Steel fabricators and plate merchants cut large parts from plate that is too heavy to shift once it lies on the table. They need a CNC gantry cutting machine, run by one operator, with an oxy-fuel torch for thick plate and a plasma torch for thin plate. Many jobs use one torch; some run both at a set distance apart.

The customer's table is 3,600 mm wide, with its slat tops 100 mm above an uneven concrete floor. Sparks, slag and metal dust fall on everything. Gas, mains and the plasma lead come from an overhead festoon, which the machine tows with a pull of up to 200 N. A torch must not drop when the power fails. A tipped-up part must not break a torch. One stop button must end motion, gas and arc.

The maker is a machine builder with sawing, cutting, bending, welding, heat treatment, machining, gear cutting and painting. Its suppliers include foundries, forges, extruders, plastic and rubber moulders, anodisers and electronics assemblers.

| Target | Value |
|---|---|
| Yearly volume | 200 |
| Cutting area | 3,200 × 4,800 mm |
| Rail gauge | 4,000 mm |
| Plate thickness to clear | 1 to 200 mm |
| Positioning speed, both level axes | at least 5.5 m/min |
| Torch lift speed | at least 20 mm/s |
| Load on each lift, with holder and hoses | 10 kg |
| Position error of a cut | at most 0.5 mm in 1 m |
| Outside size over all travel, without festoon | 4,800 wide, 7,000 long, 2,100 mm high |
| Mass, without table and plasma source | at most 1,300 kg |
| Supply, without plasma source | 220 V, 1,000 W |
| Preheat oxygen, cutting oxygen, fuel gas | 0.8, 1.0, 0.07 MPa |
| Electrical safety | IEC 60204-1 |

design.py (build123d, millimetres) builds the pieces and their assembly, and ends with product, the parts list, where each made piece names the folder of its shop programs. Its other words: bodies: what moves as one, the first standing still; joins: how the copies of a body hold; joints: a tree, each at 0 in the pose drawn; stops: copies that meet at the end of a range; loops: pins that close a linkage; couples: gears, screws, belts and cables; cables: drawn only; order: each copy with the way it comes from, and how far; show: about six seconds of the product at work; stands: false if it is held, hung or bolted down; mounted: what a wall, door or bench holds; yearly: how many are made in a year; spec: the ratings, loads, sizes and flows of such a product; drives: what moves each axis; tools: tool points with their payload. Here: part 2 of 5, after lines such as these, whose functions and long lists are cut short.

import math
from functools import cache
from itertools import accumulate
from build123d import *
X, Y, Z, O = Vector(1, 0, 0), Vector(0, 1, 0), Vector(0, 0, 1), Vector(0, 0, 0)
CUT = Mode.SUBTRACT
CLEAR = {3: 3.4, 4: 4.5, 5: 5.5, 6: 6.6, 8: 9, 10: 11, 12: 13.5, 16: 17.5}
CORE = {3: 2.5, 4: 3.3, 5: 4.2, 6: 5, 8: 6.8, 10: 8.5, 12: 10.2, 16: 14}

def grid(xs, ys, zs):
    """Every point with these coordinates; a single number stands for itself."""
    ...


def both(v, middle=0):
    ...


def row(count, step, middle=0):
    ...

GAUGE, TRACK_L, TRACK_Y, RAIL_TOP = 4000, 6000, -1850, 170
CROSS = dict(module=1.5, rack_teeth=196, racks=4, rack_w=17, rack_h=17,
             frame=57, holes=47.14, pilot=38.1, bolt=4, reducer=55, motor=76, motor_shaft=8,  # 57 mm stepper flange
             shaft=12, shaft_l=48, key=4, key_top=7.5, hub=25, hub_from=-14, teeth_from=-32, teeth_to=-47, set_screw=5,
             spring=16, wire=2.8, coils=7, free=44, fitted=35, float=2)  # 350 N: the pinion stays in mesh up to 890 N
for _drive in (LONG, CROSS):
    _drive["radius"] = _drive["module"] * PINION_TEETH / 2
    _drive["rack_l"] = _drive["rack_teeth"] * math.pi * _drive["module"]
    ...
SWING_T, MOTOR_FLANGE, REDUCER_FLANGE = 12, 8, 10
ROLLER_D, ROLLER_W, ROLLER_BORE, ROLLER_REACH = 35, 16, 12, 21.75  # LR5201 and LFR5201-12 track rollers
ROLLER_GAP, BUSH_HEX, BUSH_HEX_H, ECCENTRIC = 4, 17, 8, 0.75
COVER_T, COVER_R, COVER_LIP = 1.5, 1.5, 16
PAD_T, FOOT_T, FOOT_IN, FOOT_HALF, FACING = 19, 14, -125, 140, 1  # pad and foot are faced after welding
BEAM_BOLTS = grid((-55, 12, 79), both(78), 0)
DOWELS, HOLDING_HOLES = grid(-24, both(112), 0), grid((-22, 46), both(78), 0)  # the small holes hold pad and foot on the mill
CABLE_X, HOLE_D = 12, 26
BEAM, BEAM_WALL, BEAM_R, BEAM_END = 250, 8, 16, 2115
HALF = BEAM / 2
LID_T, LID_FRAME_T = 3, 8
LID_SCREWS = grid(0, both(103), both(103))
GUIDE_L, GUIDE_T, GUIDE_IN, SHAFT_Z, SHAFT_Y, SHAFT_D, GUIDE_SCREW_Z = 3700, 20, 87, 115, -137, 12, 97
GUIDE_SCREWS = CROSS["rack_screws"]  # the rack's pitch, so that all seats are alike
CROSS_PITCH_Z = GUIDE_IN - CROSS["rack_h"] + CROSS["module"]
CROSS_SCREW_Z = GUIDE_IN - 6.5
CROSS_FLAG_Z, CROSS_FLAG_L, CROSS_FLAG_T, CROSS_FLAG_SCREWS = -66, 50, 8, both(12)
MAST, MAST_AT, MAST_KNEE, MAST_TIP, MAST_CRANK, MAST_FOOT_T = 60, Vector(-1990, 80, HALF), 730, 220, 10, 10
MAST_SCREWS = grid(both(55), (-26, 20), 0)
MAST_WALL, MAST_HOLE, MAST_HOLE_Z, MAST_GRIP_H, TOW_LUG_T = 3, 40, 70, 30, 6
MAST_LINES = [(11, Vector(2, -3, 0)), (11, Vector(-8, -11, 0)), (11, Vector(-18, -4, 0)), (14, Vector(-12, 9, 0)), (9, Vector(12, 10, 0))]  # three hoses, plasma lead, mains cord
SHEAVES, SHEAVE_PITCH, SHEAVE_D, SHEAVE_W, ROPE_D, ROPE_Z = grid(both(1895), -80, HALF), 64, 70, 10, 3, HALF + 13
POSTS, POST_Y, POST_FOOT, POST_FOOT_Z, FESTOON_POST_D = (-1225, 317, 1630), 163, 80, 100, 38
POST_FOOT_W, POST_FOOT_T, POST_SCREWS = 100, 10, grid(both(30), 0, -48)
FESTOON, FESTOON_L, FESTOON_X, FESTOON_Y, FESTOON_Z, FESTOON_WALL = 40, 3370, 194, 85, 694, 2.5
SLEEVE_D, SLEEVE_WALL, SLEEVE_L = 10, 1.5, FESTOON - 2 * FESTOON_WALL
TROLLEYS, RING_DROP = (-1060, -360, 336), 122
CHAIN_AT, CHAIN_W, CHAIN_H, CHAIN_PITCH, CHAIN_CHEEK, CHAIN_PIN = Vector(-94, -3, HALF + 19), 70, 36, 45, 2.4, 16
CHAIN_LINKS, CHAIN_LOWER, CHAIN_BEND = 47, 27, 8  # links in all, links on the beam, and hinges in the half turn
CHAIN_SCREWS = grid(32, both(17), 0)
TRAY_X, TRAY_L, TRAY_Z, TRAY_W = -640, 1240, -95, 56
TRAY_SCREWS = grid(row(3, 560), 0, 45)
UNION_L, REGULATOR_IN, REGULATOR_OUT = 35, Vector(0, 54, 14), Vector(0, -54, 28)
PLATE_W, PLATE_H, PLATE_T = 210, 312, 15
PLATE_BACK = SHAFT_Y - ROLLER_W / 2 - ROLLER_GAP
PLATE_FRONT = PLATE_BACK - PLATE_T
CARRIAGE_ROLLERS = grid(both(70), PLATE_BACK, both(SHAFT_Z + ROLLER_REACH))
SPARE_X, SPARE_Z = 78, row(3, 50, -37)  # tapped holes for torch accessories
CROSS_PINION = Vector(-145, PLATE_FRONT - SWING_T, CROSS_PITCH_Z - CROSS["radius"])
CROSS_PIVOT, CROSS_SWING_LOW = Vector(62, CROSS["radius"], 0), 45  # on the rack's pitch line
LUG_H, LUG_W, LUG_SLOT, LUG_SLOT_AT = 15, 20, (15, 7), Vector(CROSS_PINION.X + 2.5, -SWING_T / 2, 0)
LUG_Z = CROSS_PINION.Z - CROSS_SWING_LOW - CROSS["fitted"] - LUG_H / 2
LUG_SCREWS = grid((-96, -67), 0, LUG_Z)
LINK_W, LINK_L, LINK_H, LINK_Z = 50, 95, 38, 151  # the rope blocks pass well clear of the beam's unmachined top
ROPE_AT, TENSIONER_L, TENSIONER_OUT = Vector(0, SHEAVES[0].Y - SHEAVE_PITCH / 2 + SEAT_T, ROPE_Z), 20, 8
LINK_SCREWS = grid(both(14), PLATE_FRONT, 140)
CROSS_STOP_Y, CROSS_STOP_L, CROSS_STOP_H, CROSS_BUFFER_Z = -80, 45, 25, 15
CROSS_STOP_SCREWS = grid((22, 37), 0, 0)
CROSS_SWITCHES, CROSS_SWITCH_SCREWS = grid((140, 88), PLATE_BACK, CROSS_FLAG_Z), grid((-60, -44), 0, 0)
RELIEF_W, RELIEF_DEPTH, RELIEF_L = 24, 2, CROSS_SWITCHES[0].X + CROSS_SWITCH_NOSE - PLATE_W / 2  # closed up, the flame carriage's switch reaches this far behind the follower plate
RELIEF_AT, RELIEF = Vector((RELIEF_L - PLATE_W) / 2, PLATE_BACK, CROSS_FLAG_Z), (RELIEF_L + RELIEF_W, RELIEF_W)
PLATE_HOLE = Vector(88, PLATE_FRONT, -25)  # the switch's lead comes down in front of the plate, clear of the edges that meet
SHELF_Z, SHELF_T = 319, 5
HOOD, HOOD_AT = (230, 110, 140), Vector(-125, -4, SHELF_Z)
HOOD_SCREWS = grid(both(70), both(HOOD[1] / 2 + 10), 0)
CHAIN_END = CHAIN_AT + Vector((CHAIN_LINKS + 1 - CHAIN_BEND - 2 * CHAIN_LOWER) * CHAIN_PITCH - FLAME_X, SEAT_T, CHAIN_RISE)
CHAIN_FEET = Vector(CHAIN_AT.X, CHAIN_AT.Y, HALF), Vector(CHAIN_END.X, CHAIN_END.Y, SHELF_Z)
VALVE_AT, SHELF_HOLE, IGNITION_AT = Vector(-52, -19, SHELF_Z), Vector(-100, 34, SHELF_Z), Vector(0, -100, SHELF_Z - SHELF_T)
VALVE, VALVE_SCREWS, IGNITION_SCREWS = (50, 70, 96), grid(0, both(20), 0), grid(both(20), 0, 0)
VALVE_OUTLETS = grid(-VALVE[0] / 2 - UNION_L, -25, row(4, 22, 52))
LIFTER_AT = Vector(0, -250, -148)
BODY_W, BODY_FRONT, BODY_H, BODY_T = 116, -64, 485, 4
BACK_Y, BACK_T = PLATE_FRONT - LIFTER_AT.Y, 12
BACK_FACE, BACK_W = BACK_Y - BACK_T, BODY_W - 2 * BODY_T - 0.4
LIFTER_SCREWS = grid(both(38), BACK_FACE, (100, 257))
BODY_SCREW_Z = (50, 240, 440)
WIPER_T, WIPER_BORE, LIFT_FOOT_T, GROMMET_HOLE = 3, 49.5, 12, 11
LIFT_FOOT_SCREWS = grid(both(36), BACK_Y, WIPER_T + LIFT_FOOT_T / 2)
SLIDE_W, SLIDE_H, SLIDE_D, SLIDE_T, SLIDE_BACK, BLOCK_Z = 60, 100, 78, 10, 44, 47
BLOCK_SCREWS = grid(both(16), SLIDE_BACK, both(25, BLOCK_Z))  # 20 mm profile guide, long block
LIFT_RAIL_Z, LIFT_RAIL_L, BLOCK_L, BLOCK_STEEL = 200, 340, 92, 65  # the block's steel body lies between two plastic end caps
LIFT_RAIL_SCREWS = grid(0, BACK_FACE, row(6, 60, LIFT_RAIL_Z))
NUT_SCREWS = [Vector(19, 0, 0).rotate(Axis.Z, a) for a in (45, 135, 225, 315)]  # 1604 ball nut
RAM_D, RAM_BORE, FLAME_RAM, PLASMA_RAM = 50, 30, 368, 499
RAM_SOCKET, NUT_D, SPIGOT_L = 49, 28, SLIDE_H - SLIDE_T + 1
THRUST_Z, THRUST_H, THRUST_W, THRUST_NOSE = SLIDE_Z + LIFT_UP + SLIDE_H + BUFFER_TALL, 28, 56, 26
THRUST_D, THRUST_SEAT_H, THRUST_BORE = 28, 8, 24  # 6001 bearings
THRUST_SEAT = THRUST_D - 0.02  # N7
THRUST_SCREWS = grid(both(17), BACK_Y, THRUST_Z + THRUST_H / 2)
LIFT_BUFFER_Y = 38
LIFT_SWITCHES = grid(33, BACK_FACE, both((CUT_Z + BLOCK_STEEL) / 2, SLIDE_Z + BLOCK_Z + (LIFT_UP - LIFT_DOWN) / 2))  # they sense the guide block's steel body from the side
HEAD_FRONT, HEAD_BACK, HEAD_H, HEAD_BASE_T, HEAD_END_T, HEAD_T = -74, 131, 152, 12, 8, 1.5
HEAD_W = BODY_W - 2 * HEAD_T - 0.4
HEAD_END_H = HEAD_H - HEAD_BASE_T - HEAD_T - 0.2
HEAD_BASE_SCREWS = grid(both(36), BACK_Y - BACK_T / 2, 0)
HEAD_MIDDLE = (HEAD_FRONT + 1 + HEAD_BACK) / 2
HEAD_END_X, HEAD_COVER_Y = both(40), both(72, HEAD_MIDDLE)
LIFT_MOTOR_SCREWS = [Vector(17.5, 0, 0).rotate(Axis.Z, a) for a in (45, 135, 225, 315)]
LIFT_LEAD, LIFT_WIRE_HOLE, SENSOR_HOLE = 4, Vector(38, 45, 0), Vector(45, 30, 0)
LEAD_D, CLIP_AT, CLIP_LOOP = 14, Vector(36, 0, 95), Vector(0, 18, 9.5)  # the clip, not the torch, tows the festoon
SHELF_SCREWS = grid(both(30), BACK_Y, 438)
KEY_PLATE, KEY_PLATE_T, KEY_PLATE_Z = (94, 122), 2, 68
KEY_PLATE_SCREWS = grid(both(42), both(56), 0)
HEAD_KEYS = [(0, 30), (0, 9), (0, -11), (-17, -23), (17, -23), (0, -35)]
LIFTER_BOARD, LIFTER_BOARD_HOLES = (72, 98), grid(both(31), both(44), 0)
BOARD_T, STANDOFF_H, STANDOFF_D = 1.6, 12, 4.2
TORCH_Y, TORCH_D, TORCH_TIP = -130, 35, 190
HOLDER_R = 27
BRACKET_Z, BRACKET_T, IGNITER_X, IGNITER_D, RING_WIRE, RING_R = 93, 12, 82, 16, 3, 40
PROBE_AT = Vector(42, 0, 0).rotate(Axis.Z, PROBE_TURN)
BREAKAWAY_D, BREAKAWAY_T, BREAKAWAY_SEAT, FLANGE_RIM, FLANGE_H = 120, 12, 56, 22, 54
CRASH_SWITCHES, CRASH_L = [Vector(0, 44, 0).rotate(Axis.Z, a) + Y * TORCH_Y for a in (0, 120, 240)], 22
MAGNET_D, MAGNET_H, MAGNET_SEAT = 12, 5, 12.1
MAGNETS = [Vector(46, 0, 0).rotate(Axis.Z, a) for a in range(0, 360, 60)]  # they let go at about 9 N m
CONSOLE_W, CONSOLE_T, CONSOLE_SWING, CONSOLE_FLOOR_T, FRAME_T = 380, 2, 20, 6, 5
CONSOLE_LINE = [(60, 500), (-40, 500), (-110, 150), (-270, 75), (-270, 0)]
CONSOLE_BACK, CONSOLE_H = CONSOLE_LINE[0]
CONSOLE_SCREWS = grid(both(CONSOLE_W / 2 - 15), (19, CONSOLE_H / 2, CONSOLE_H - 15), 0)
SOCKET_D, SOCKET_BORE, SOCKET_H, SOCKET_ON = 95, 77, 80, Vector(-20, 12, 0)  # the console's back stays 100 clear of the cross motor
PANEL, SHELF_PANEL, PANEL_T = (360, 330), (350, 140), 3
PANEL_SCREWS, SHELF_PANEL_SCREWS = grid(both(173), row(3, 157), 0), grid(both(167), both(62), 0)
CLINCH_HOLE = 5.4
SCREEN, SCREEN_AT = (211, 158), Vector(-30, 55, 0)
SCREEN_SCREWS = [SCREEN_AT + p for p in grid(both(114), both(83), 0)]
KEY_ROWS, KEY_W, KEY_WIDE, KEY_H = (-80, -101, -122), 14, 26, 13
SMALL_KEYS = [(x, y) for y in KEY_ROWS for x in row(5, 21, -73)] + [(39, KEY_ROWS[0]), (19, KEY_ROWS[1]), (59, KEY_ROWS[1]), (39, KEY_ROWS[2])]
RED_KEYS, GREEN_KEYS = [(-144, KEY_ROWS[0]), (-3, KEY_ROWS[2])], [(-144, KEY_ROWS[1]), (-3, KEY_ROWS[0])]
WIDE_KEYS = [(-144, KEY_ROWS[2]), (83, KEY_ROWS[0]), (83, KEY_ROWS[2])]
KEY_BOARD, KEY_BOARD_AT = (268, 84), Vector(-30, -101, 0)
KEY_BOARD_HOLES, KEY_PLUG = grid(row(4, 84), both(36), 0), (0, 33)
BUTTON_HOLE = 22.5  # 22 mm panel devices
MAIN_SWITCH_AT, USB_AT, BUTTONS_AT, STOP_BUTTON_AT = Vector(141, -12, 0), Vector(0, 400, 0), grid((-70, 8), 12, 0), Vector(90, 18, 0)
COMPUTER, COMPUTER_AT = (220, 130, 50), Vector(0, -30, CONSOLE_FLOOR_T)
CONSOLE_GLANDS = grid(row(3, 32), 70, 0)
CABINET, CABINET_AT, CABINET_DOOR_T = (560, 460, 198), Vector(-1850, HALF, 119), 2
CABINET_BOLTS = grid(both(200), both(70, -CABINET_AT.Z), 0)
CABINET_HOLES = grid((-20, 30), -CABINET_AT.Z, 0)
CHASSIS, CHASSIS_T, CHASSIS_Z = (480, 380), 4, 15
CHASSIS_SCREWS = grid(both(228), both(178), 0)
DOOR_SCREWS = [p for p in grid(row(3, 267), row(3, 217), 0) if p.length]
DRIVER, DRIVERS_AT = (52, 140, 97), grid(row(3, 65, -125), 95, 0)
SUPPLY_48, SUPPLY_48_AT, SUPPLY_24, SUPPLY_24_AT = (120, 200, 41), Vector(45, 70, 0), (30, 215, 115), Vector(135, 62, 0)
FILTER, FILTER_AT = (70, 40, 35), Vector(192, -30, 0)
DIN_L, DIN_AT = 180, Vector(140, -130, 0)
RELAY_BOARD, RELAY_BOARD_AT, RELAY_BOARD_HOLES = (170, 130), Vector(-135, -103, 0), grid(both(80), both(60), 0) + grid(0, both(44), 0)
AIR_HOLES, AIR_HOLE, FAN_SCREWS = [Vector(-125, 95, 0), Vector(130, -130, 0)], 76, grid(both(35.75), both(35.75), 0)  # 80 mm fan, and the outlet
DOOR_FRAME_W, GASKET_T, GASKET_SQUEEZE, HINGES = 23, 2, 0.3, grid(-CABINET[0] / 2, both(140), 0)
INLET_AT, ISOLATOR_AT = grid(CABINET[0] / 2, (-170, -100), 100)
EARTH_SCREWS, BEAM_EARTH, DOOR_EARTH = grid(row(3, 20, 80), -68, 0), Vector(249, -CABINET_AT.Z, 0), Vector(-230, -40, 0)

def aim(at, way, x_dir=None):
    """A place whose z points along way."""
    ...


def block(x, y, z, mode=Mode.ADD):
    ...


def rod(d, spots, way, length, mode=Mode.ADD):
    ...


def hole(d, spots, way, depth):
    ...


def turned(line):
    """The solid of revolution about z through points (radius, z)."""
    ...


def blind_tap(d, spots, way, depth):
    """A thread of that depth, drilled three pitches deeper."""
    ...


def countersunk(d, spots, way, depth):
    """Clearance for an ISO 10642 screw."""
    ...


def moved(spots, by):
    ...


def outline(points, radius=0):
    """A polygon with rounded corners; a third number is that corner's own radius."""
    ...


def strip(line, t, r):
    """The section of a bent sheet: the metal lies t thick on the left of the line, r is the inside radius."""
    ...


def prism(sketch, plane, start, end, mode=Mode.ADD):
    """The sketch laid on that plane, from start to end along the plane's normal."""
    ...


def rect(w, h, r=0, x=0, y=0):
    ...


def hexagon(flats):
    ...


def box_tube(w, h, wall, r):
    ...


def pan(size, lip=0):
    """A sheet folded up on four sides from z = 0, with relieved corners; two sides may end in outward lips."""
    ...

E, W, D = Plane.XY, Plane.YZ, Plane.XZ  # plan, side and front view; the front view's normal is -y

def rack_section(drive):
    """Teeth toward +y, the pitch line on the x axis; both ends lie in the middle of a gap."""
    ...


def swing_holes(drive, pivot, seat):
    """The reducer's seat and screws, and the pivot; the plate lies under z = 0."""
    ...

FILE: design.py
def make_beam_foot():
    """The pad's dowels stand in the slots; screws from both edges bear on them and square the beam."""
    out = BEAM_END - GAUGE / 2
    with BuildPart() as foot:
        prism(rect(out - FOOT_IN, 2 * FOOT_HALF, 4, (out + FOOT_IN) / 2), E, 0, FOOT_T)
        hole(CLEAR[16] + 1.5, BEAM_BOLTS, Z, FOOT_T)
        hole(CLEAR[6], HOLDING_HOLES, Z, FOOT_T)
        hole(36, X * CABLE_X, Z, FOOT_T)
        for p in DOWELS:
            prism(rect(16, 20, 3, p.X, p.Y), E, 0, FOOT_T, CUT)
            hole(8, p + Z * FOOT_T / 2, Y * math.copysign(1, p.Y), FOOT_HALF)
    return foot.part


def make_lid_frame():
    inside = BEAM - 2 * BEAM_WALL - 0.4
    with BuildPart() as frame:
        prism(rect(inside, inside, BEAM_R - BEAM_WALL + 1), W, -LID_FRAME_T, 0)
        prism(rect(205, 205, 35), W, -LID_FRAME_T, 0, CUT)
        hole(6, LID_SCREWS, -X, LID_FRAME_T)
    return frame.part


def make_beam_lid():
    with BuildPart() as lid:
        prism(rect(BEAM - 6, BEAM - 6, BEAM_R - 3), W, 0, LID_T)
        hole(CLEAR[6], LID_SCREWS, X, LID_T)
    return lid.part


def make_cross_guide():
    """A steel strip with a hardened 12 mm shaft in its edge; the origin lies on its back, level with the beam's middle."""
    with BuildPart() as guide:
        block(both(GUIDE_L / 2), (-GUIDE_T, 0), (GUIDE_IN, SHAFT_Z))
        rod(SHAFT_D, Vector(-GUIDE_L / 2, SHAFT_Y + HALF, SHAFT_Z), X, GUIDE_L)
        hole(CLEAR[6], grid(GUIDE_SCREWS, 0, GUIDE_SCREW_Z), -Y, GUIDE_T)
        hole(11, grid(GUIDE_SCREWS, -GUIDE_T, GUIDE_SCREW_Z), Y, 7)
    return guide.part


def make_cross_rack():
    with BuildPart() as rack:
        prism(rack_section(CROSS), E, 0, CROSS["rack_w"])
        hole(CLEAR[5], grid(CROSS["rack_holes"], CROSS_PITCH_Z - CROSS_SCREW_Z, 0), Z, CROSS["rack_w"])
    return rack.part


def make_cross_flag():
    with BuildPart() as flag:
        prism(rect(CROSS_FLAG_L, 18, 2), D, 0, CROSS_FLAG_T)
        countersunk(5, grid(CROSS_FLAG_SCREWS, -CROSS_FLAG_T, 0), Y, CROSS_FLAG_T)
    return flag.part


def make_cross_stop():
    with BuildPart() as stop:
        block((0, CROSS_STOP_L), both(10), (0, CROSS_STOP_H))
        hole(CLEAR[6], CROSS_STOP_SCREWS, Z, CROSS_STOP_H)
        hole(11, moved(CROSS_STOP_SCREWS, Z * CROSS_STOP_H), -Z, 7)
        blind_tap(6, [Z * CROSS_BUFFER_Z], X, 10)
    return stop.part


def mast_tube(length, start, end):
    """A square tube up the z axis, its ends mitred about y."""
    with BuildPart() as tube:
        prism(box_tube(MAST, MAST, MAST_WALL, 2 * MAST_WALL), E, -MAST, length + MAST)
        split(bisect_by=Plane(O, z_dir=Z.rotate(Axis.Y, start)), keep=Keep.TOP)
        split(bisect_by=Plane(Z * length, z_dir=Z.rotate(Axis.Y, end)), keep=Keep.BOTTOM)
    return tube.part


def make_mast():
    """Hoses, plasma lead and mains cord come down inside it, and leave by the holes above its foot."""
    with BuildPart() as mast:
        add(mast_tube(MAST_KNEE, 0, -MAST_CRANK / 2))
        hole(MAST_HOLE, Vector(-MAST / 2, 0, MAST_HOLE_Z), X, MAST)
    return mast.part


def make_tow_lug():
    # Behind the mast's tip, for the chain that tows the shop's festoon
    with BuildPart() as lug:
        prism(outline([(0, -25, 0), (38, -16, 12), (38, 16, 12), (0, 25, 0)]), W, -TOW_LUG_T / 2, TOW_LUG_T / 2)
        hole(14, Vector(-TOW_LUG_T / 2, 21, 0), X, TOW_LUG_T)
    return lug.part


def make_mast_tip():
    return mast_tube(MAST_TIP, MAST_CRANK / 2, 0)


def make_mast_foot():
    with BuildPart() as foot:
        prism(rect(140, 84, 5), E, 0, MAST_FOOT_T)
        hole(CLEAR[8], MAST_SCREWS, Z, MAST_FOOT_T)
        hole(20, O, Z, MAST_FOOT_T)
    return foot.part


def make_post_foot():
    with BuildPart() as foot:
        prism(outline([(0, 0), (0, -POST_FOOT), (POST_FOOT_T, -POST_FOOT), (POST_FOOT_T, -POST_FOOT_T), (POST_FOOT, -POST_FOOT_T), (POST_FOOT, 0)]), W, *both(POST_FOOT_W / 2))
        hole(CLEAR[8], POST_SCREWS, Y, POST_FOOT_T)
        hole(8, Y * (POST_Y - HALF), -Z, POST_FOOT_T)  # drain
    return foot.part


def make_festoon_post():
    with BuildPart() as post:
        rod(FESTOON_POST_D, O, Z, FESTOON_Z + FESTOON - POST_FOOT_Z)
        hole(FESTOON_POST_D - 4, O, Z, FESTOON_Z + FESTOON - POST_FOOT_Z)
    return post.part


def make_post_arm():
    with BuildPart() as arm:
        prism(box_tube(FESTOON, FESTOON, FESTOON_WALL, 4), D, FESTOON_Y - POST_Y - 26, 25)
        hole(CLEAR[6], -Z * FESTOON / 2, Z, FESTOON)
    return arm.part


def make_crush_sleeve():
    """Takes a screw's pull across an arm or the festoon track; at the track's ends it stops the trolleys."""
    with BuildPart() as sleeve:
        rod(SLEEVE_D, O, Z, SLEEVE_L)
        hole(SLEEVE_D - 2 * SLEEVE_WALL, O, Z, SLEEVE_L)
    return sleeve.part


FESTOON_END_BOLTS = both(FESTOON_L / 2 - 15)


def make_festoon_track():
    w, t = FESTOON / 2, FESTOON_WALL
    with BuildPart() as track:
        prism(strip([(6, 0), (w, 0), (w, FESTOON), (-w, FESTOON), (-w, 0), (-6, 0)], t, 1), W, -FESTOON_L / 2, FESTOON_L / 2)
        hole(CLEAR[6], grid([x - FESTOON_X for x in POSTS], 0, FESTOON), -Z, t)
        hole(CLEAR[6], grid(FESTOON_END_BOLTS, -w, 15), Y, FESTOON)
    return track.part


def make_trolley():
    """Four rollers, a hanger and a snap hook."""
    reach, hook = FESTOON / 2 - FESTOON_WALL - 0.2, Plane(O, x_dir=(1, 1, 0), z_dir=(1, -1, 0))
    with BuildSketch() as ring:
        for wire, mode in ((5, Mode.ADD), (0, CUT)):
            with BuildSketch(mode=mode):
                with Locations((0, -52)):
                    Circle(4 + wire)
                with Locations((0, 4 - RING_DROP)):
                    Circle(19 + wire)
                Polygon((-4 - wire, -52), (-18.6 - wire, 8 - RING_DROP), (18.6 + wire, 8 - RING_DROP), (4 + wire, -52), align=None)
    with BuildPart() as trolley:
        prism(outline([(-28, 28), (-28, 4), (-8, -10), (-8, -46), (8, -46), (8, -10), (28, 4), (28, 28)], 2), D, -2, 2)
        rod(8, grid(both(19), -reach, FESTOON_WALL + reach), Y, 2 * reach)
        rod(2 * reach, grid(both(19), (-15, 7), FESTOON_WALL + reach), Y, 8)
        prism(ring.sketch, hook, -2.5, 2.5)
    return trolley.part


def make_hose_tray():
    with BuildPart() as tray:
        prism(strip([(0, 60), (0, 0), (TRAY_W, 0), (TRAY_W, 30)], COVER_T, COVER_R), W, -TRAY_L / 2, TRAY_L / 2)
        hole(CLEAR[5], TRAY_SCREWS, Y, COVER_T)
    return tray.part


def chain_turns(cross):
    """The angle at each pin of the drag chain; its bend rolls on by one link for two pitches of cross travel."""
    start = CHAIN_LOWER - round(cross / CHAIN_PITCH / 2)
    return [180 / CHAIN_BEND if start <= k < start + CHAIN_BEND else 0 for k in range(CHAIN_LINKS)]


def chain_cheeks(pin, to, outer):
    """Two side plates from an eye at x = pin; a link's outer pair turns on the pins in the next one's inner pair."""
    for s in (-1, 1):
        y = s * (CHAIN_W / 2 - (0 if outer else CHAIN_CHEEK + 0.2))
        block((pin, to), (y, y - s * CHAIN_CHEEK), both(CHAIN_H / 2))
        rod(CHAIN_H, Vector(pin, y, 0), Y * -s, CHAIN_CHEEK)
        hole(CHAIN_PIN + (0.3 if outer else -0.06), Vector(pin, y, 0), Y * -s, CHAIN_CHEEK)


def make_chain_link():
    a, b = -CHAIN_H / 2 - 0.5, CHAIN_H / 2 + 0.5 - CHAIN_PITCH
    with BuildPart() as link:
        block((a, b), both(CHAIN_W / 2), both(CHAIN_H / 2))
        block((a, b), both(CHAIN_W / 2 - 5), both(CHAIN_H / 2 - 3), CUT)
        chain_cheeks(0, a, True)
        chain_cheeks(-CHAIN_PITCH, b, False)
    return link.part


def chain_end(drop, outer):
    with BuildPart() as end:
        block((22, 42), both(CHAIN_W / 2), (-drop, CHAIN_H / 2))
        block((22, 42), both(CHAIN_W / 2 - 5), (2 - CHAIN_H / 2, CHAIN_H / 2), CUT)
        chain_cheeks(0, 22, outer)
        hole(5 if outer else CLEAR[5], moved(CHAIN_SCREWS, -Z * drop), Z, 14)
    return end.part


def make_chain_fixed_end():
    return chain_end(CHAIN_AT.Z - HALF, False)


def make_chain_moving_end():
    return chain_end(CHAIN_END.Z - SHELF_Z, True)


# ---- Carriages
def carriage_holes(switch, spare):
    prism(rect(PLATE_W, PLATE_H, 6), D, -PLATE_BACK, -PLATE_FRONT)
    hole(8, moved(CARRIAGE_ROLLERS, X * ECCENTRIC) + grid([p.X for p in LIFTER_SCREWS[::2]], PLATE_BACK, [p.Z + LIFTER_AT.Z for p in LIFTER_SCREWS[:2]]), -Y, PLATE_T)
    countersunk(6, LINK_SCREWS, Y, PLATE_T)
    blind_tap(3, moved(CROSS_SWITCH_SCREWS, switch), -Y, 7.5)
    hole(GROMMET_HOLE, PLATE_HOLE, Y, PLATE_T)
    hole(6, grid(spare, PLATE_FRONT, SPARE_Z), Y, PLATE_T)


def make_follower_plate():
    with BuildPart() as plate:
        carriage_holes(CROSS_SWITCHES[1], both(SPARE_X))
        with BuildSketch(Plane(RELIEF_AT, X, -Y)):
            SlotOverall(*RELIEF)
        extrude(amount=RELIEF_DEPTH, mode=CUT)
    return plate.part


def make_driven_plate():
    with BuildPart() as plate:
        carriage_holes(CROSS_SWITCHES[0], SPARE_X)
        hole(10, Vector(CROSS_PINION.X + CROSS_PIVOT.X, PLATE_BACK, CROSS_PINION.Z + CROSS_PIVOT.Y), -Y, PLATE_T)
        hole(6, moved(LUG_SCREWS, Y * PLATE_BACK), -Y, PLATE_T)
    return plate.part


def rope_block():
    block(both(LINK_W / 2), (PLATE_BACK, PLATE_BACK + LINK_L), both(LINK_H / 2, LINK_Z))
    blind_tap(6, moved(LINK_SCREWS, Y * PLATE_T), Y, 17)


def make_link_block():
    """The rope's two ends are drawn into it by their tensioners."""
    with BuildPart() as link:
        rope_block()
        hole(CORE[6], ROPE_AT - X * LINK_W / 2, X, LINK_W)
        for s in (-1, 1):
            hole(6, ROPE_AT + X * s * LINK_W / 2, X * -s, TENSIONER_L + 2)
    return link.part


def make_follower_block():
    """The rope runs through it; the knob presses it on the hole's floor, or leaves the torch parked."""
    with BuildPart() as follower:
        rope_block()
        hole(ROPE_D + 2, ROPE_AT + Vector(-LINK_W / 2, 0, 1), X, LINK_W)
        blind_tap(8, [Vector(0, ROPE_AT.Y, LINK_Z + LINK_H / 2)], -Z, 27)
    return follower.part


def make_cross_swing_plate():
    low = -CROSS_SWING_LOW
    with BuildPart() as plate:
        prism(outline([(-33, low), (33, low), (CROSS_PIVOT.X + 19, -10), (CROSS_PIVOT.X + 19, 33), (-33, 33)], 6), E, -SWING_T, 0)
        swing_holes(CROSS, CROSS_PIVOT, SWING_T)
        blind_tap(6, [Vector(0, low, -SWING_T / 2)], Y, 16)
    return plate.part


def make_spring_lug():
    with BuildPart() as lug:
        block((CROSS_PINION.X - 12, -59.5), (-LUG_W, 0), both(LUG_H / 2, LUG_Z))
        hole(CLEAR[6], LUG_SCREWS, -Y, LUG_W)
        with BuildSketch(E.offset(LUG_Z)):  # the release bolt swings along the slot
            with Locations(LUG_SLOT_AT):
                SlotOverall(*LUG_SLOT)
        extrude(amount=LUG_H / 2, both=True, mode=CUT)
    return lug.part


def make_valve_shelf():
    """Screwed to the flame lifter's back; it carries the valves and the drag chain's moving end, and below it, out of the hood, the ignition unit."""
    left, right, bend = HOOD_AT.X - HOOD[0] / 2 - 4, BACK_W / 2, PLATE_FRONT + 20
    with BuildPart() as shelf:
        prism(strip([(bend, SHELF_Z), (PLATE_FRONT, SHELF_Z), (PLATE_FRONT, SHELF_Z - 45)], SHELF_T, 6), W, -right, right)
        prism(outline([(right, bend, 0), (right, -52, 8), (0, 68, 8), (left, 68, 8), (left, -78, 8), (-110, -78, 20), (-right, bend, 0)]), E, SHELF_Z - SHELF_T, SHELF_Z)
        hole(CLEAR[6], moved(SHELF_SCREWS, LIFTER_AT), Y, SHELF_T)
        hole(5, moved(HOOD_SCREWS, HOOD_AT), -Z, SHELF_T)
        hole(CLEAR[5], moved(CHAIN_SCREWS, CHAIN_FEET[1]) + moved(VALVE_SCREWS, VALVE_AT) + moved(IGNITION_SCREWS, IGNITION_AT + Z * SHELF_T), -Z, SHELF_T)
        hole(HOLE_D, SHELF_HOLE, -Z, SHELF_T)
    return shelf.part


def make_valve_hood():
    """Drawn roof down, its two sides welded in: the notches let in the chain and let out the lifter's cable, and slots under the roof let out leaked gas."""
    w, h, depth = HOOD
    with BuildPart() as hood:
        prism(strip([(-w / 2, depth), (-w / 2, 0), (w / 2, 0), (w / 2, depth)], COVER_T, COVER_R), D, -h / 2, h / 2)
        prism(rect(CHAIN_W + 6, 160, 6, HOOD_AT.Y - CHAIN_END.Y, depth), W, -w / 2, COVER_T - w / 2, CUT)
        prism(rect(76, 150, 6, 0, depth), W, w / 2 - COVER_T, w / 2, CUT)
        for y in row(3, 30):
            prism(rect(22, 6, 2.5, y, 11), W, -w / 2, w / 2, CUT)
    return hood.part


def make_hood_side():
    """The window lets out the torch's hoses in front, and airs the valves behind."""
    w, h, depth = HOOD
    inside, lip = w / 2 - COVER_T - 0.1, depth - COVER_T
    with BuildPart() as side:
        prism(strip([(h / 2, COVER_T), (h / 2, lip), (h / 2 + COVER_LIP, lip)], COVER_T, COVER_R), W, -inside, inside)
        hole(4, grid(both(inside), h / 2, COVER_T), -Y, COVER_T)
        hole(CLEAR[5], [p + Z * depth for p in HOOD_SCREWS if p.Y > 0], -Z, COVER_T)
        prism(rect(56, 84, 8, -72, depth - (VALVE_OUTLETS[0].Z + VALVE_OUTLETS[-1].Z) / 2 - 2), D, -h / 2, COVER_T - h / 2, CUT)
    return side.part


# ---- Lifters
def make_lifter_back():
    with BuildPart() as back:
        block(both(BACK_W / 2), (BACK_FACE, BACK_Y), (0, BODY_H))
        hole(CLEAR[8], LIFTER_SCREWS, Y, BACK_T)
        hole(5, LIFT_RAIL_SCREWS, Y, BACK_T)
        hole(3, [p + q for p in LIFT_SWITCHES for q in grid(0, 0, both(9))], Y, BACK_T)
        countersunk(5, LIFT_FOOT_SCREWS, -Y, BACK_T)
        hole(CLEAR[6], THRUST_SCREWS, -Y, BACK_T)
        hole(6, SHELF_SCREWS, -Y, BACK_T)
        blind_tap(5, moved(HEAD_BASE_SCREWS, Z * BODY_H), -Z, 14.5)
        for s in (-1, 1):
            blind_tap(4, grid(s * BACK_W / 2, BACK_Y - BACK_T / 2, BODY_SCREW_Z), X * -s, 9.5)
    return back.part


def make_lifter_body():
    w = BODY_W / 2
    with BuildPart() as body:
        block(both(w), (BODY_FRONT, BACK_Y), (0, BODY_H - 0.5))
        block(both(w - BODY_T), (BODY_FRONT + BODY_T, BACK_Y), (0, BODY_H), CUT)
        hole(CLEAR[4], grid(-w, BACK_Y - BACK_T / 2, BODY_SCREW_Z), X, BODY_W)
    return body.part


def make_lifter_foot():
    front = BODY_FRONT + BODY_T + 0.5
    with BuildPart() as foot:
        block(both(BACK_W / 2), (front, BACK_FACE), (WIPER_T, WIPER_T + LIFT_FOOT_T))
        hole(RAM_D + 2, Z * WIPER_T, Z, LIFT_FOOT_T)
        hole(6, Vector(0, LIFT_BUFFER_Y, WIPER_T), Z, LIFT_FOOT_T)
        hole(GROMMET_HOLE, SENSOR_HOLE + Z * WIPER_T, Z, LIFT_FOOT_T)
        blind_tap(5, moved(LIFT_FOOT_SCREWS, -Y * BACK_T), -Y, 14.5)
    return foot.part


def make_ram_wiper():
    with BuildPart() as wiper:
        rod(RAM_D + 30, O, Z, WIPER_T)
        hole(WIPER_BORE, O, Z, WIPER_T)
    return wiper.part


def make_lifter_slide():
    """Milled from the solid: ram and nut stand in one bore, parallel to the face on the guide block."""
    with BuildPart() as slide:
        block(both(SLIDE_W / 2), (SLIDE_BACK - SLIDE_D, SLIDE_BACK), (0, SLIDE_H))
        hole(CLEAR[5], BLOCK_SCREWS, -Y, SLIDE_T)
        hole(9.5, moved(BLOCK_SCREWS, -Y * SLIDE_T), -Y, SLIDE_D)
        hole(RAM_SOCKET, O, Z, SLIDE_H - SLIDE_T)
        hole(NUT_D, O, Z, SLIDE_H)
        hole(CLEAR[5], moved(NUT_SCREWS, Z * SLIDE_H), -Z, SLIDE_T)
    return slide.part


def ram(length):
    """Both ends are faced; the spigot slides into the slide's bore."""
    bore, spigot = RAM_BORE / 2, RAM_SOCKET / 2 - 0.02
    with BuildPart() as tube:
        add(turned([(bore, 0), (spigot - 0.5, 0), (spigot, -0.5), (spigot, -SPIGOT_L), (RAM_D / 2, -SPIGOT_L), (RAM_D / 2, -length), (bore, -length)]))
        blind_tap(5, NUT_SCREWS, -Z, 12)
        blind_tap(5, moved(NUT_SCREWS, -Z * length), Z, 12)
    return tube.part


def make_flame_ram():
    return ram(FLAME_RAM)


def make_plasma_ram():
    return ram(PLASMA_RAM)


def make_bearing_block():
    seat, lead = THRUST_SEAT / 2, 0.5
    half = [(0, 0), (seat + lead, 0), (seat, lead), (seat, THRUST_SEAT_H), (THRUST_BORE / 2, THRUST_SEAT_H)]
    with BuildPart() as housing:
        prism(outline([(-THRUST_W / 2, -THRUST_NOSE, 10), (THRUST_W / 2, -THRUST_NOSE, 10), (THRUST_W / 2, BACK_FACE, 0), (-THRUST_W / 2, BACK_FACE, 0)]), E, 0, THRUST_H)
        add(turned(half + [(r, THRUST_H - z) for r, z in half[::-1]]), mode=CUT)
        blind_tap(6, [Y * LIFT_BUFFER_Y], Z, 10)
        blind_tap(6, moved(THRUST_SCREWS, -Y * BACK_T - Z * THRUST_Z), -Y, 15)
    return housing.part


HEAD_END_Y = (HEAD_FRONT + HEAD_END_T / 2, HEAD_BACK - HEAD_END_T / 2)


def make_head_base():
    with BuildPart() as base:
        block(both(HEAD_W / 2), (HEAD_FRONT, HEAD_BACK), (0, HEAD_BASE_T))
        hole(25, O, Z, HEAD_BASE_T)
        hole(14, LIFT_WIRE_HOLE, Z, HEAD_BASE_T)
        hole(CLEAR[4], LIFT_MOTOR_SCREWS, Z, HEAD_BASE_T)
        hole(CLEAR[5], HEAD_BASE_SCREWS, Z, HEAD_BASE_T)
        countersunk(4, grid(HEAD_END_X, HEAD_END_Y, 0), Z, HEAD_BASE_T)
        for s in (-1, 1):
            blind_tap(4, grid(s * HEAD_W / 2, HEAD_COVER_Y, HEAD_BASE_T / 2), X * -s, 8)
    return base.part


def head_end():
    w = HEAD_W / 2
    prism(outline([(-w, 0, 0), (w, 0, 0), (w, HEAD_END_H, 2), (-w, HEAD_END_H, 2)]), D, -HEAD_END_T / 2, HEAD_END_T / 2)
    blind_tap(4, grid(HEAD_END_X, 0, 0), Z, 9.5)


def make_head_front():
    with BuildPart() as front:
        head_end()
        prism(rect(LIFTER_BOARD[0] + 3, LIFTER_BOARD[1] + 3, 3, 0, KEY_PLATE_Z + 4), D, -HEAD_END_T / 2, HEAD_END_T / 2, CUT)
        hole(3, [Vector(p.X, -HEAD_END_T / 2, KEY_PLATE_Z + 4 + p.Y) for p in KEY_PLATE_SCREWS], Y, HEAD_END_T)
    return front.part


def make_head_back():
    with BuildPart() as back:
        head_end()
        hole(16, Vector(0, -HEAD_END_T / 2, 50), Y, HEAD_END_T)  # M16 x 1.5 for the gland
        hole(6, CLIP_AT - Y * HEAD_END_T / 2, Y, HEAD_END_T)
    return back.part


def make_head_cover():
    """One half; two are welded along the top."""
    # One U of this depth would close on the punch
    w, half = BODY_W / 2, HEAD_BACK - HEAD_MIDDLE
    with BuildPart() as cover:
        prism(strip([(w, 0.5), (w, HEAD_H), (0, HEAD_H)], HEAD_T, HEAD_T), D, -half, half)
        hole(CLEAR[4], grid(w, [y - HEAD_MIDDLE for y in HEAD_COVER_Y], HEAD_BASE_T / 2), -X, HEAD_T)
    return cover.part


def key_plate(keys):
    prism(rect(*KEY_PLATE, 4), E, 0, KEY_PLATE_T)
    hole(CLEAR[3], KEY_PLATE_SCREWS, Z, KEY_PLATE_T)
    hole(STANDOFF_D, LIFTER_BOARD_HOLES, Z, KEY_PLATE_T)
    hole(14, [Vector(*p) for p in keys], Z, KEY_PLATE_T)


def make_flame_key_plate():
    with BuildPart() as plate:
        key_plate(HEAD_KEYS)
    return plate.part


def make_plasma_key_plate():
    with BuildPart() as plate:
        key_plate(HEAD_KEYS[:1] + HEAD_KEYS[2:])
        prism(rect(45, 17, 1, *HEAD_KEYS[1]), E, 0, KEY_PLATE_T, CUT)
    return plate.part


def board(size, holes):
    with BuildPart() as laminate:
        prism(rect(*size), E, 0, BOARD_T)
        hole(3.2, holes, Z, BOARD_T)
    return laminate.part


def make_lifter_board():
    return board(LIFTER_BOARD, LIFTER_BOARD_HOLES)


def make_key_board():
    return board(KEY_BOARD, KEY_BOARD_HOLES)


def make_relay_board():
    return board(RELAY_BOARD, RELAY_BOARD_HOLES)


# ---- Torch mounts
def make_igniter_bracket():
    with BuildPart() as bracket:
        prism(outline([(-26, -28, 24), (52, -28, 12), (66, -18, 10), (IGNITER_X + 18, -18, 14), (IGNITER_X + 18, 18, 14), (52, 18, 20), (26, 26, 20), (-26, 26, 24)]), E, 0, BRACKET_T)
        hole(TORCH_D + 0.2, O, Z, BRACKET_T)
        hole(IGNITER_D + 0.2, X * IGNITER_X, Z, BRACKET_T)
        hole(10, PROBE_AT, Z, BRACKET_T)  # M10 x 1
        hole(5, Z * BRACKET_T / 2, -X, 30)
        hole(5, Vector(IGNITER_X, 0, BRACKET_T / 2), X, 30)
    return bracket.part


RING_STEM, RING_KNEE, RING_LEAD_IN, RING_SWEEP = 107, 6, 6, 300


def make_sensing_ring():
    """Wire: down from the probe's collet, level, then round the nozzle. The origin is the top of the stem."""
    knee = Vector(0, -RING_KNEE, -RING_STEM - RING_KNEE)
    start = knee - Y * RING_LEAD_IN
    with BuildLine() as wire:
        Line(O, -Z * RING_STEM)
        TangentArc(-Z * RING_STEM, knee, tangent=-Z)
        Line(knee, start)
        around = Axis(start - X * RING_R, -Z)
        ThreePointArc(start, Vertex(start).rotate(around, RING_SWEEP / 2).center(), Vertex(start).rotate(around, RING_SWEEP).center())
    with BuildPart() as ring:
        with BuildSketch():
            Circle(RING_WIRE / 2)
        sweep(path=Wire(wire.edges()))
    return ring.part


def make_breakaway_plate():
    with BuildPart() as plate:
        with BuildSketch(E.offset(-BREAKAWAY_T)):
            with Locations((0, TORCH_Y / 2)):
                SlotCenterToCenter(-TORCH_Y, 2 * HOLDER_R, rotation=90)
            with Locations((0, TORCH_Y)):
                Circle(BREAKAWAY_D / 2)
        extrude(amount=BREAKAWAY_T)
        hole(BREAKAWAY_SEAT, Y * TORCH_Y, -Z, BREAKAWAY_T)
        hole(CLEAR[5], NUT_SCREWS, -Z, BREAKAWAY_T)
        hole(12, CRASH_SWITCHES, -Z, BREAKAWAY_T)  # M12 x 1 for the collision switches
    return plate.part

def make_breakaway_flange():
    """Magnets hold it on the plate, a cone centres it; a knock on the torch from any side lifts it off one of the three switches."""
    r, seat, bore = BREAKAWAY_D / 2 - 1, BREAKAWAY_SEAT / 2 - 0.1, TORCH_D / 2 + 0.1
    with BuildPart() as flange:
        add(turned([(bore, -6), (seat - 3, -6), (seat, -1), (seat, 0), (r, 0), (r, FLANGE_RIM - 3), (r - 3, FLANGE_RIM), (38, FLANGE_RIM), (30, FLANGE_H - 16), (30, FLANGE_H), (bore, FLANGE_H)]))
        hole(MAGNET_SEAT, MAGNETS, Z, MAGNET_H)
        hole(6, Z * (FLANGE_H - 8), -Y, 40)
    return flange.part


# ---- Console
def console_panel(k):
    """The middle of the k-th slope of the console's face, z pointing out."""
    (y0, z0), (y1, z1) = CONSOLE_LINE[k + 1], CONSOLE_LINE[k]
    return aim((0, (y0 + y1) / 2, (z0 + z1) / 2), Vector(0, z0 - z1, y1 - y0).normalized())


FACE, SHELF = console_panel(1), console_panel(2)
REAR = aim((0, CONSOLE_BACK, 0), Y, -X)
CONSOLE_INSIDE = CONSOLE_W - 2 * CONSOLE_T


def make_console_face():
    with BuildPart() as face:
        prism(strip(CONSOLE_LINE, CONSOLE_T, CONSOLE_T), W, -CONSOLE_INSIDE / 2, CONSOLE_INSIDE / 2)
        for place, size, screws in ((FACE, (PANEL[0] - 28, PANEL[1] - 32), PANEL_SCREWS), (SHELF, (SHELF_PANEL[0] - 40, SHELF_PANEL[1] - 34), SHELF_PANEL_SCREWS)):
            prism(rect(*size, 3), Plane(place), -CONSOLE_T, 0, CUT)
            hole(CLINCH_HOLE, [(place * Pos(p)).position for p in screws], -Plane(place).z_dir, CONSOLE_T)
    return face.part


def make_console_side():
    radii = (0, 2 * CONSOLE_T, CONSOLE_T, 2 * CONSOLE_T, 0)
    with BuildPart() as side:
        prism(outline([(*p, r) for p, r in zip(CONSOLE_LINE, radii)] + [(CONSOLE_BACK, 0, 0)]), W, -CONSOLE_T / 2, CONSOLE_T / 2)
    return side.part


def ears(size, at=O):
    return moved(grid(0, both(size[1] / 2 + 6), 0), at)


def make_console_floor():
    with BuildPart() as floor:
        block(both(CONSOLE_INSIDE / 2), (CONSOLE_LINE[-1][0] + CONSOLE_T, CONSOLE_BACK), (0, CONSOLE_FLOOR_T))
        hole(4, ears(COMPUTER, Y * COMPUTER_AT.Y), Z, CONSOLE_FLOOR_T)
        hole(12, SOCKET_ON, Z, CONSOLE_FLOOR_T)  # vents the post
    return floor.part


def make_console_socket():
    with BuildPart() as socket:
        rod(SOCKET_D, O, -Z, SOCKET_H)
        hole(SOCKET_BORE, O, -Z, SOCKET_H)
        hole(8, grid(0, 0, (-30, -62)), Y, SOCKET_D)
    return socket.part


def make_console_frame():
    low, high = CONSOLE_FLOOR_T, CONSOLE_H - CONSOLE_T
    with BuildPart() as frame:
        prism(rect(CONSOLE_INSIDE, high - low, 0, 0, (low + high) / 2), E, -FRAME_T, 0)
        prism(rect(CONSOLE_INSIDE - 50, high - low - 50, 10, 0, (low + high) / 2), E, -FRAME_T, 0, CUT)
        hole(5, CONSOLE_SCREWS, -Z, FRAME_T)
    return frame.part


def make_console_back():
    """Closed against cutting dust: the walls shed the computer's heat."""
    with BuildPart() as back:
        prism(rect(CONSOLE_W - 4, CONSOLE_H - 4, 3, 0, CONSOLE_H / 2), E, 0, CONSOLE_T)
        hole(CLEAR[5], CONSOLE_SCREWS, Z, CONSOLE_T)
        hole(16.2, CONSOLE_GLANDS, Z, CONSOLE_T)
        hole(BUTTON_HOLE, USB_AT, Z, CONSOLE_T)
    return back.part


def make_screen_panel():
    with BuildPart() as panel:
        prism(rect(*PANEL, 4), E, 0, PANEL_T)
        with BuildSketch():
            with Locations(SCREEN_AT):
                RectangleRounded(*SCREEN, 2)
            with Locations(*SMALL_KEYS):
                RectangleRounded(KEY_W + 1, KEY_H + 1, 2)
            with Locations(*RED_KEYS, *GREEN_KEYS, *WIDE_KEYS):
                RectangleRounded(KEY_WIDE + 1, KEY_H + 1, 2)
        extrude(amount=PANEL_T, mode=CUT)
        hole(BUTTON_HOLE, MAIN_SWITCH_AT, Z, PANEL_T)
        hole(CLEAR[4], PANEL_SCREWS, Z, PANEL_T)
        hole(3, SCREEN_SCREWS, Z, PANEL_T)
        hole(STANDOFF_D, moved(KEY_BOARD_HOLES, KEY_BOARD_AT), Z, PANEL_T)
    return panel.part


def make_button_panel():
    with BuildPart() as panel:
        prism(rect(*SHELF_PANEL, 4), E, 0, PANEL_T)
        hole(BUTTON_HOLE, [*BUTTONS_AT, STOP_BUTTON_AT], Z, PANEL_T)
        hole(CLEAR[4], SHELF_PANEL_SCREWS, Z, PANEL_T)
    return panel.part


# ---- Cabinet
MODULE_SCREWS = [p for size, at in [*[(DRIVER, at) for at in DRIVERS_AT], (SUPPLY_48, SUPPLY_48_AT), (SUPPLY_24, SUPPLY_24_AT), (FILTER, FILTER_AT)] for p in ears(size, at)]
DIN_SCREWS = moved(grid(both(DIN_L / 2 - 6), 0, 0), DIN_AT)
CHASSIS_STANDOFF_D = 7.2


def make_cabinet():
    with BuildPart() as cabinet:
        pan(CABINET)
        hole(CLEAR[8], CABINET_BOLTS, Z, COVER_T)
        hole(CLEAR[4], BEAM_EARTH, Z, COVER_T)
        hole(HOLE_D + 1, CABINET_HOLES, Z, COVER_T)
        hole(CHASSIS_STANDOFF_D, CHASSIS_SCREWS, Z, COVER_T)
        hole(BUTTON_HOLE, [INLET_AT, ISOLATOR_AT], -X, COVER_T)
    return cabinet.part


def make_cabinet_frame():
    w, h = (v - 2 * COVER_T - 0.1 for v in CABINET[:2])
    with BuildPart() as frame:
        prism(rect(w, h, 1), E, -FRAME_T, 0)
        prism(rect(w - 2 * DOOR_FRAME_W, h - 2 * DOOR_FRAME_W, 10), E, -FRAME_T, 0, CUT)
        hole(5, DOOR_SCREWS, -Z, FRAME_T)
    return frame.part


def make_door_gasket():
    w, h = (v - 2 * COVER_T for v in CABINET[:2])
    with BuildPart() as gasket:
        prism(rect(w, h, 3), E, 0, GASKET_T)
        prism(rect(w - 2 * DOOR_FRAME_W, h - 2 * DOOR_FRAME_W, 10), E, 0, GASKET_T, CUT)
        hole(6, DOOR_SCREWS, Z, GASKET_T)
    return gasket.part


def make_cabinet_door():
    with BuildPart() as door:
        prism(rect(*CABINET[:2], 3), E, 0, CABINET_DOOR_T)
        hole(CLEAR[5], DOOR_SCREWS, Z, CABINET_DOOR_T)
        hole(CLEAR[4], moved(FAN_SCREWS, AIR_HOLES[0]) + [DOOR_EARTH], Z, CABINET_DOOR_T)
        hole(CLINCH_HOLE, moved(FAN_SCREWS, AIR_HOLES[1]), Z, CABINET_DOOR_T)
        hole(AIR_HOLE, AIR_HOLES, Z, CABINET_DOOR_T)
    return door.part


def make_chassis_plate():
    with BuildPart() as plate:
        prism(rect(*CHASSIS, 5), E, 0, CHASSIS_T)
        hole(CLEAR[5], CHASSIS_SCREWS, Z, CHASSIS_T)
        hole(HOLE_D, CABINET_HOLES, Z, CHASSIS_T)
        hole(4, MODULE_SCREWS + DIN_SCREWS + EARTH_SCREWS, Z, CHASSIS_T)
        hole(STANDOFF_D, moved(RELAY_BOARD_HOLES, RELAY_BOARD_AT), Z, CHASSIS_T)
    return plate.part


# ---- Bought parts, to their outer sizes
def stepped(*steps, bore=0):
    """A round part from its steps (diameter, from, to) along z."""
    with BuildPart() as part:
        for d, start, end in steps:
            rod(d, Z * start, Z, end - start)
        if bore:
            hole(bore, Z * min(s[1] for s in steps), Z, 2000)
    return part.part


@cache
def make_screw(name):
    """The origin is the middle of the face that bears on the work; the shank points to -z."""
    kind, size = name.split()
    d, length = (int(v) for v in size[1:].split("x"))
    r, tip = d / 2, min(0.12 * d, 0.6)
    shank, key = [(0, -length), (r - tip, -length), (r, tip - length)], {3: 2.5, 4: 3, 5: 4, 6: 5, 8: 6, 10: 8, 12: 10, 16: 14}[d]
    with BuildPart() as screw:
        if kind == "ISO4762":
            head = {3: 5.5, 4: 7, 5: 8.5, 6: 10, 8: 13, 10: 16, 12: 18, 16: 24}[d] / 2
            add(turned(shank + [(r, 0), (head, 0), (head, 0.9 * d), (0.9 * head, d), (0, d)]))
            prism(hexagon(key), E, 0.45 * d, d, CUT)
        elif kind == "ISO7380":
            head, high = {3: 5.7, 4: 7.6, 5: 9.5, 6: 10.5, 8: 14}[d] / 2, 0.55 * d
            add(turned(shank + [(r, 0), (head, 0), (head, 0.15 * high), (0.9 * head, 0.4 * high), (0.41 * head, high), (0, high)]))
            prism(hexagon(0.6 * d), E, 0.3 * high, high, CUT)
        elif kind == "ISO10642":
            add(turned(shank + [(r, -0.62 * d), (1.12 * d, 0), (0, 0)]))
            prism(hexagon(0.6 * d), E, -0.44 * d, 0, CUT)
        elif kind == "ISO4017":
            add(turned(shank + [(r, 0), (0, 0)]))
            prism(hexagon({6: 10, 12: 18}[d]), E, 0, {6: 4, 12: 7.5}[d])
        else:
            add(turned(shank + [(r, 0), (0, 0)]))
            prism(hexagon(r), E, -0.39 * length, 0, CUT)
    return screw.part


def make_nut(d, flats, high):
    with BuildPart() as nut:
        prism(hexagon(flats), E, 0, high)
        hole(d, O, Z, high)
    return nut.part


def make_ring(bore, d, w):
    return stepped((d, 0, w), bore=bore)


def make_buffer(d, high, stud):
    return stepped((stud, -stud - 2, 0), (d, 0, high))


def make_dowel(length):
    with BuildPart() as dowel:
        add(turned([(0, 0), (4, 0), (5, 1), (5, length - 1), (4, length), (0, length)]))
    return dowel.part


def make_sheave():
    with BuildPart() as sheave:
        add(stepped((16, 0, ROPE_Z - HALF), (SHEAVE_D, *both(SHEAVE_W / 2, ROPE_Z - HALF)), bore=8.1))
        with Locations(Z * (ROPE_Z - HALF)):
            Torus(SHEAVE_PITCH / 2, ROPE_D / 2, mode=CUT)
        add(make_ring(SHEAVE_PITCH, SHEAVE_D, ROPE_D).moved(Pos(0, 0, ROPE_Z - HALF - ROPE_D / 2)), mode=CUT)
    return sheave.part


def make_rope():
    r, x = SHEAVE_PITCH / 2, SHEAVES[1].X
    with BuildPart() as rope:
        rod(ROPE_D, grid(-x, both(r), 0), X, 2 * x)
        for s in (-1, 1):
            with BuildSketch(W.offset(s * x)):
                with Locations((-s * r, 0)):
                    Circle(ROPE_D / 2)
            revolve(axis=Axis(X * s * x, Z), revolution_arc=180)
    return rope.part


def make_tensioner():
    """A hollow screw; the nipple swaged on the rope's end bears on its tip."""
    with BuildPart() as tensioner:
        rod(6, O, -Z, TENSIONER_L)
        prism(hexagon(8), E, 0, 5)
        hole(ROPE_D + 0.2, -Z * TENSIONER_L, Z, TENSIONER_L + 5)
    return tensioner.part


def make_mast_grip():
    inside = MAST - 2 * MAST_WALL
    with BuildPart() as grip:
        prism(rect(inside + 0.5, inside + 0.5, MAST_WALL + 0.25), E, -MAST_GRIP_H, 0)
        for d, at in MAST_LINES:
            hole(d, at, -Z, MAST_GRIP_H)
    return grip.part


def hose_unions(spots, way):
    """G1/4 union nuts, with the ferrules that are crimped on the hoses; each spot is a ferrule's end."""
    for p in spots:
        rod(14, p, way, UNION_L)
        prism(hexagon(17), Plane(aim(p, way)), UNION_L - 16, UNION_L - 3)


def make_grommet(seat, long, bore):
    return stepped((seat + 0.5, -long, 0), (seat + 4, 0, 2), bore=bore)


def make_lead_clip():
    with BuildPart() as clip:
        block(both(7.5), (-8, CLIP_LOOP.Y), (0, 2))
        rod(2 * CLIP_LOOP.Z, CLIP_LOOP - X * 7.5, X, 15)
        hole(LEAD_D, CLIP_LOOP - X * 7.5, X, 15)
        hole(CLEAR[6], O, Z, 2)
    return clip.part


def make_guide_roller():
    with BuildPart() as roller:
        add(make_ring(ROLLER_BORE, ROLLER_D, ROLLER_W))
        with Locations(Z * ROLLER_W / 2):
            Torus(ROLLER_REACH, SHAFT_D / 2 + 0.02, mode=CUT)
    return roller.part


def motor_square(drive, corner):
    a, b = drive["frame"] / 2, drive["frame"] / 2 - corner
    return outline([(a, -b), (a, b), (b, a), (-b, a), (-a, b), (-a, -b), (-b, -a), (b, -a)])


def make_reducer(drive):
    size, long = drive["frame"], drive["reducer"]
    with BuildPart() as case:
        for span in ((0, REDUCER_FLANGE), (long - 16, long)):
            prism(motor_square(drive, 3), E, *span)
        rod(size - 3, O, Z, long)
        rod(drive["pilot"] - 0.04, O, -Z, 3)
        hole(drive["shaft"] + 0.1, -Z * 3, Z, 20)
        hole(0.6 * size, Z * 12, Z, long - 24)
        hole(2 * drive["motor_shaft"] + 0.1, Z * long, -Z, 20)
        hole(drive["pilot"], Z * long, -Z, 3)
        hole(CLEAR[drive["bolt"]], drive["corners"], Z, REDUCER_FLANGE)
        hole(drive["bolt"], moved(drive["corners"], Z * long), -Z, 16)
    return case.part


def make_reducer_output(drive):
    with BuildPart() as shaft:
        rod(drive["shaft"] - 0.02, Z * 13, -Z, drive["shaft_l"] + 13)
        rod(0.6 * drive["frame"] - 0.1, Z * 12.05, Z, drive["reducer"] / 2 - 12.55)
        block((0, drive["key_top"]), both(drive["key"] / 2 - 0.01), (3 - drive["shaft_l"], drive["hub_from"] - 2))
    return shaft.part


def make_reducer_input(drive):
    long = drive["reducer"]
    with BuildPart() as sun:
        rod(2 * drive["motor_shaft"], Z * long / 2, Z, long / 2 - 4)
        rod(0.6 * drive["frame"] - 0.1, Z * long / 2, Z, long / 2 - 12.05)
        hole(drive["motor_shaft"], Z * long, -Z, 0.4 * long)
    return sun.part


def make_motor(drive):
    size, long = drive["frame"], drive["motor"]
    with BuildPart() as stator:
        prism(motor_square(drive, 3), E, 0, MOTOR_FLANGE)
        prism(motor_square(drive, 0.3 * size), E, 0, long)
        rod(drive["pilot"] - 0.04, O, -Z, 2)
        hole(drive["motor_shaft"] + 0.1, -Z * 2, Z, long - 2)
        hole(0.62 * size, Z * 12, Z, long - 24)
        hole(CLEAR[drive["bolt"]], drive["corners"], Z, MOTOR_FLANGE)
        block(both(9), both(6), (long, long + 6))
    return stator.part


def make_rotor(drive):
    return stepped((drive["motor_shaft"], 2 - 0.4 * drive["reducer"], drive["motor"] - 5), (0.62 * drive["frame"] - 0.4, 12.05, drive["motor"] - 12.05))


def lift_rail_section(play):
    return outline([(s * (x + play), y) for s in (1, -1) for x, y in [(10, 0), (10, -5), (7.5, -7.5), (7.5, -10), (10, -12.5), (10, -17.5 - play)][::s]])


def make_lift_rail():
    with BuildPart() as rail:
        prism(lift_rail_section(0), E, -LIFT_RAIL_L / 2, LIFT_RAIL_L / 2)
        holes = moved(LIFT_RAIL_SCREWS, Vector(0, -BACK_FACE, -LIFT_RAIL_Z))
        hole(6, holes, -Y, 17.5)
        hole(9.5, moved(holes, -Y * 9), -Y, 8.5)
    return rail.part


def make_lift_block():
    with BuildPart() as runner:
        block(both(22), (SLIDE_BACK - BACK_FACE, -4.6), both(BLOCK_L / 2))
        prism(lift_rail_section(0.03), E, -BLOCK_L / 2, BLOCK_L / 2, CUT)
        hole(5, moved(BLOCK_SCREWS, Vector(0, -BACK_FACE, -BLOCK_Z)), Y, 7)
    return runner.part


def make_ball_screw():
    """The origin is the shoulder under the bearings."""
    return stepped((16, -292, 0), (12, 0, THRUST_H + 11), (8, THRUST_H + 11, 67))


def make_ball_nut():
    with BuildPart() as nut:
        add(stepped((NUT_D - 0.03, -26, 0), (48, 0, 10), bore=16.06))
        hole(CLEAR[5], NUT_SCREWS, Z, 10)
    return nut.part


def make_lift_motor():
    with BuildPart() as motor:
        add(stepped((24.96, -2, 0), (44, 0, 36), (42, 36, 100), (38, 100, 120)))
        hole(8.1, -Z * 2, Z, 14)
        hole(20.1, Z * 12, Z, 10.1)
        hole(4, LIFT_MOTOR_SCREWS, Z, 10)
    return motor.part


def make_lift_switch():
    with BuildPart() as switch:
        block(both(8), (-28, 0), both(14))
        hole(CLEAR[3], grid(0, 0, both(9)), -Y, 28)
        hole(6, grid(0, -28, both(9)), Y, 16)
    return switch.part
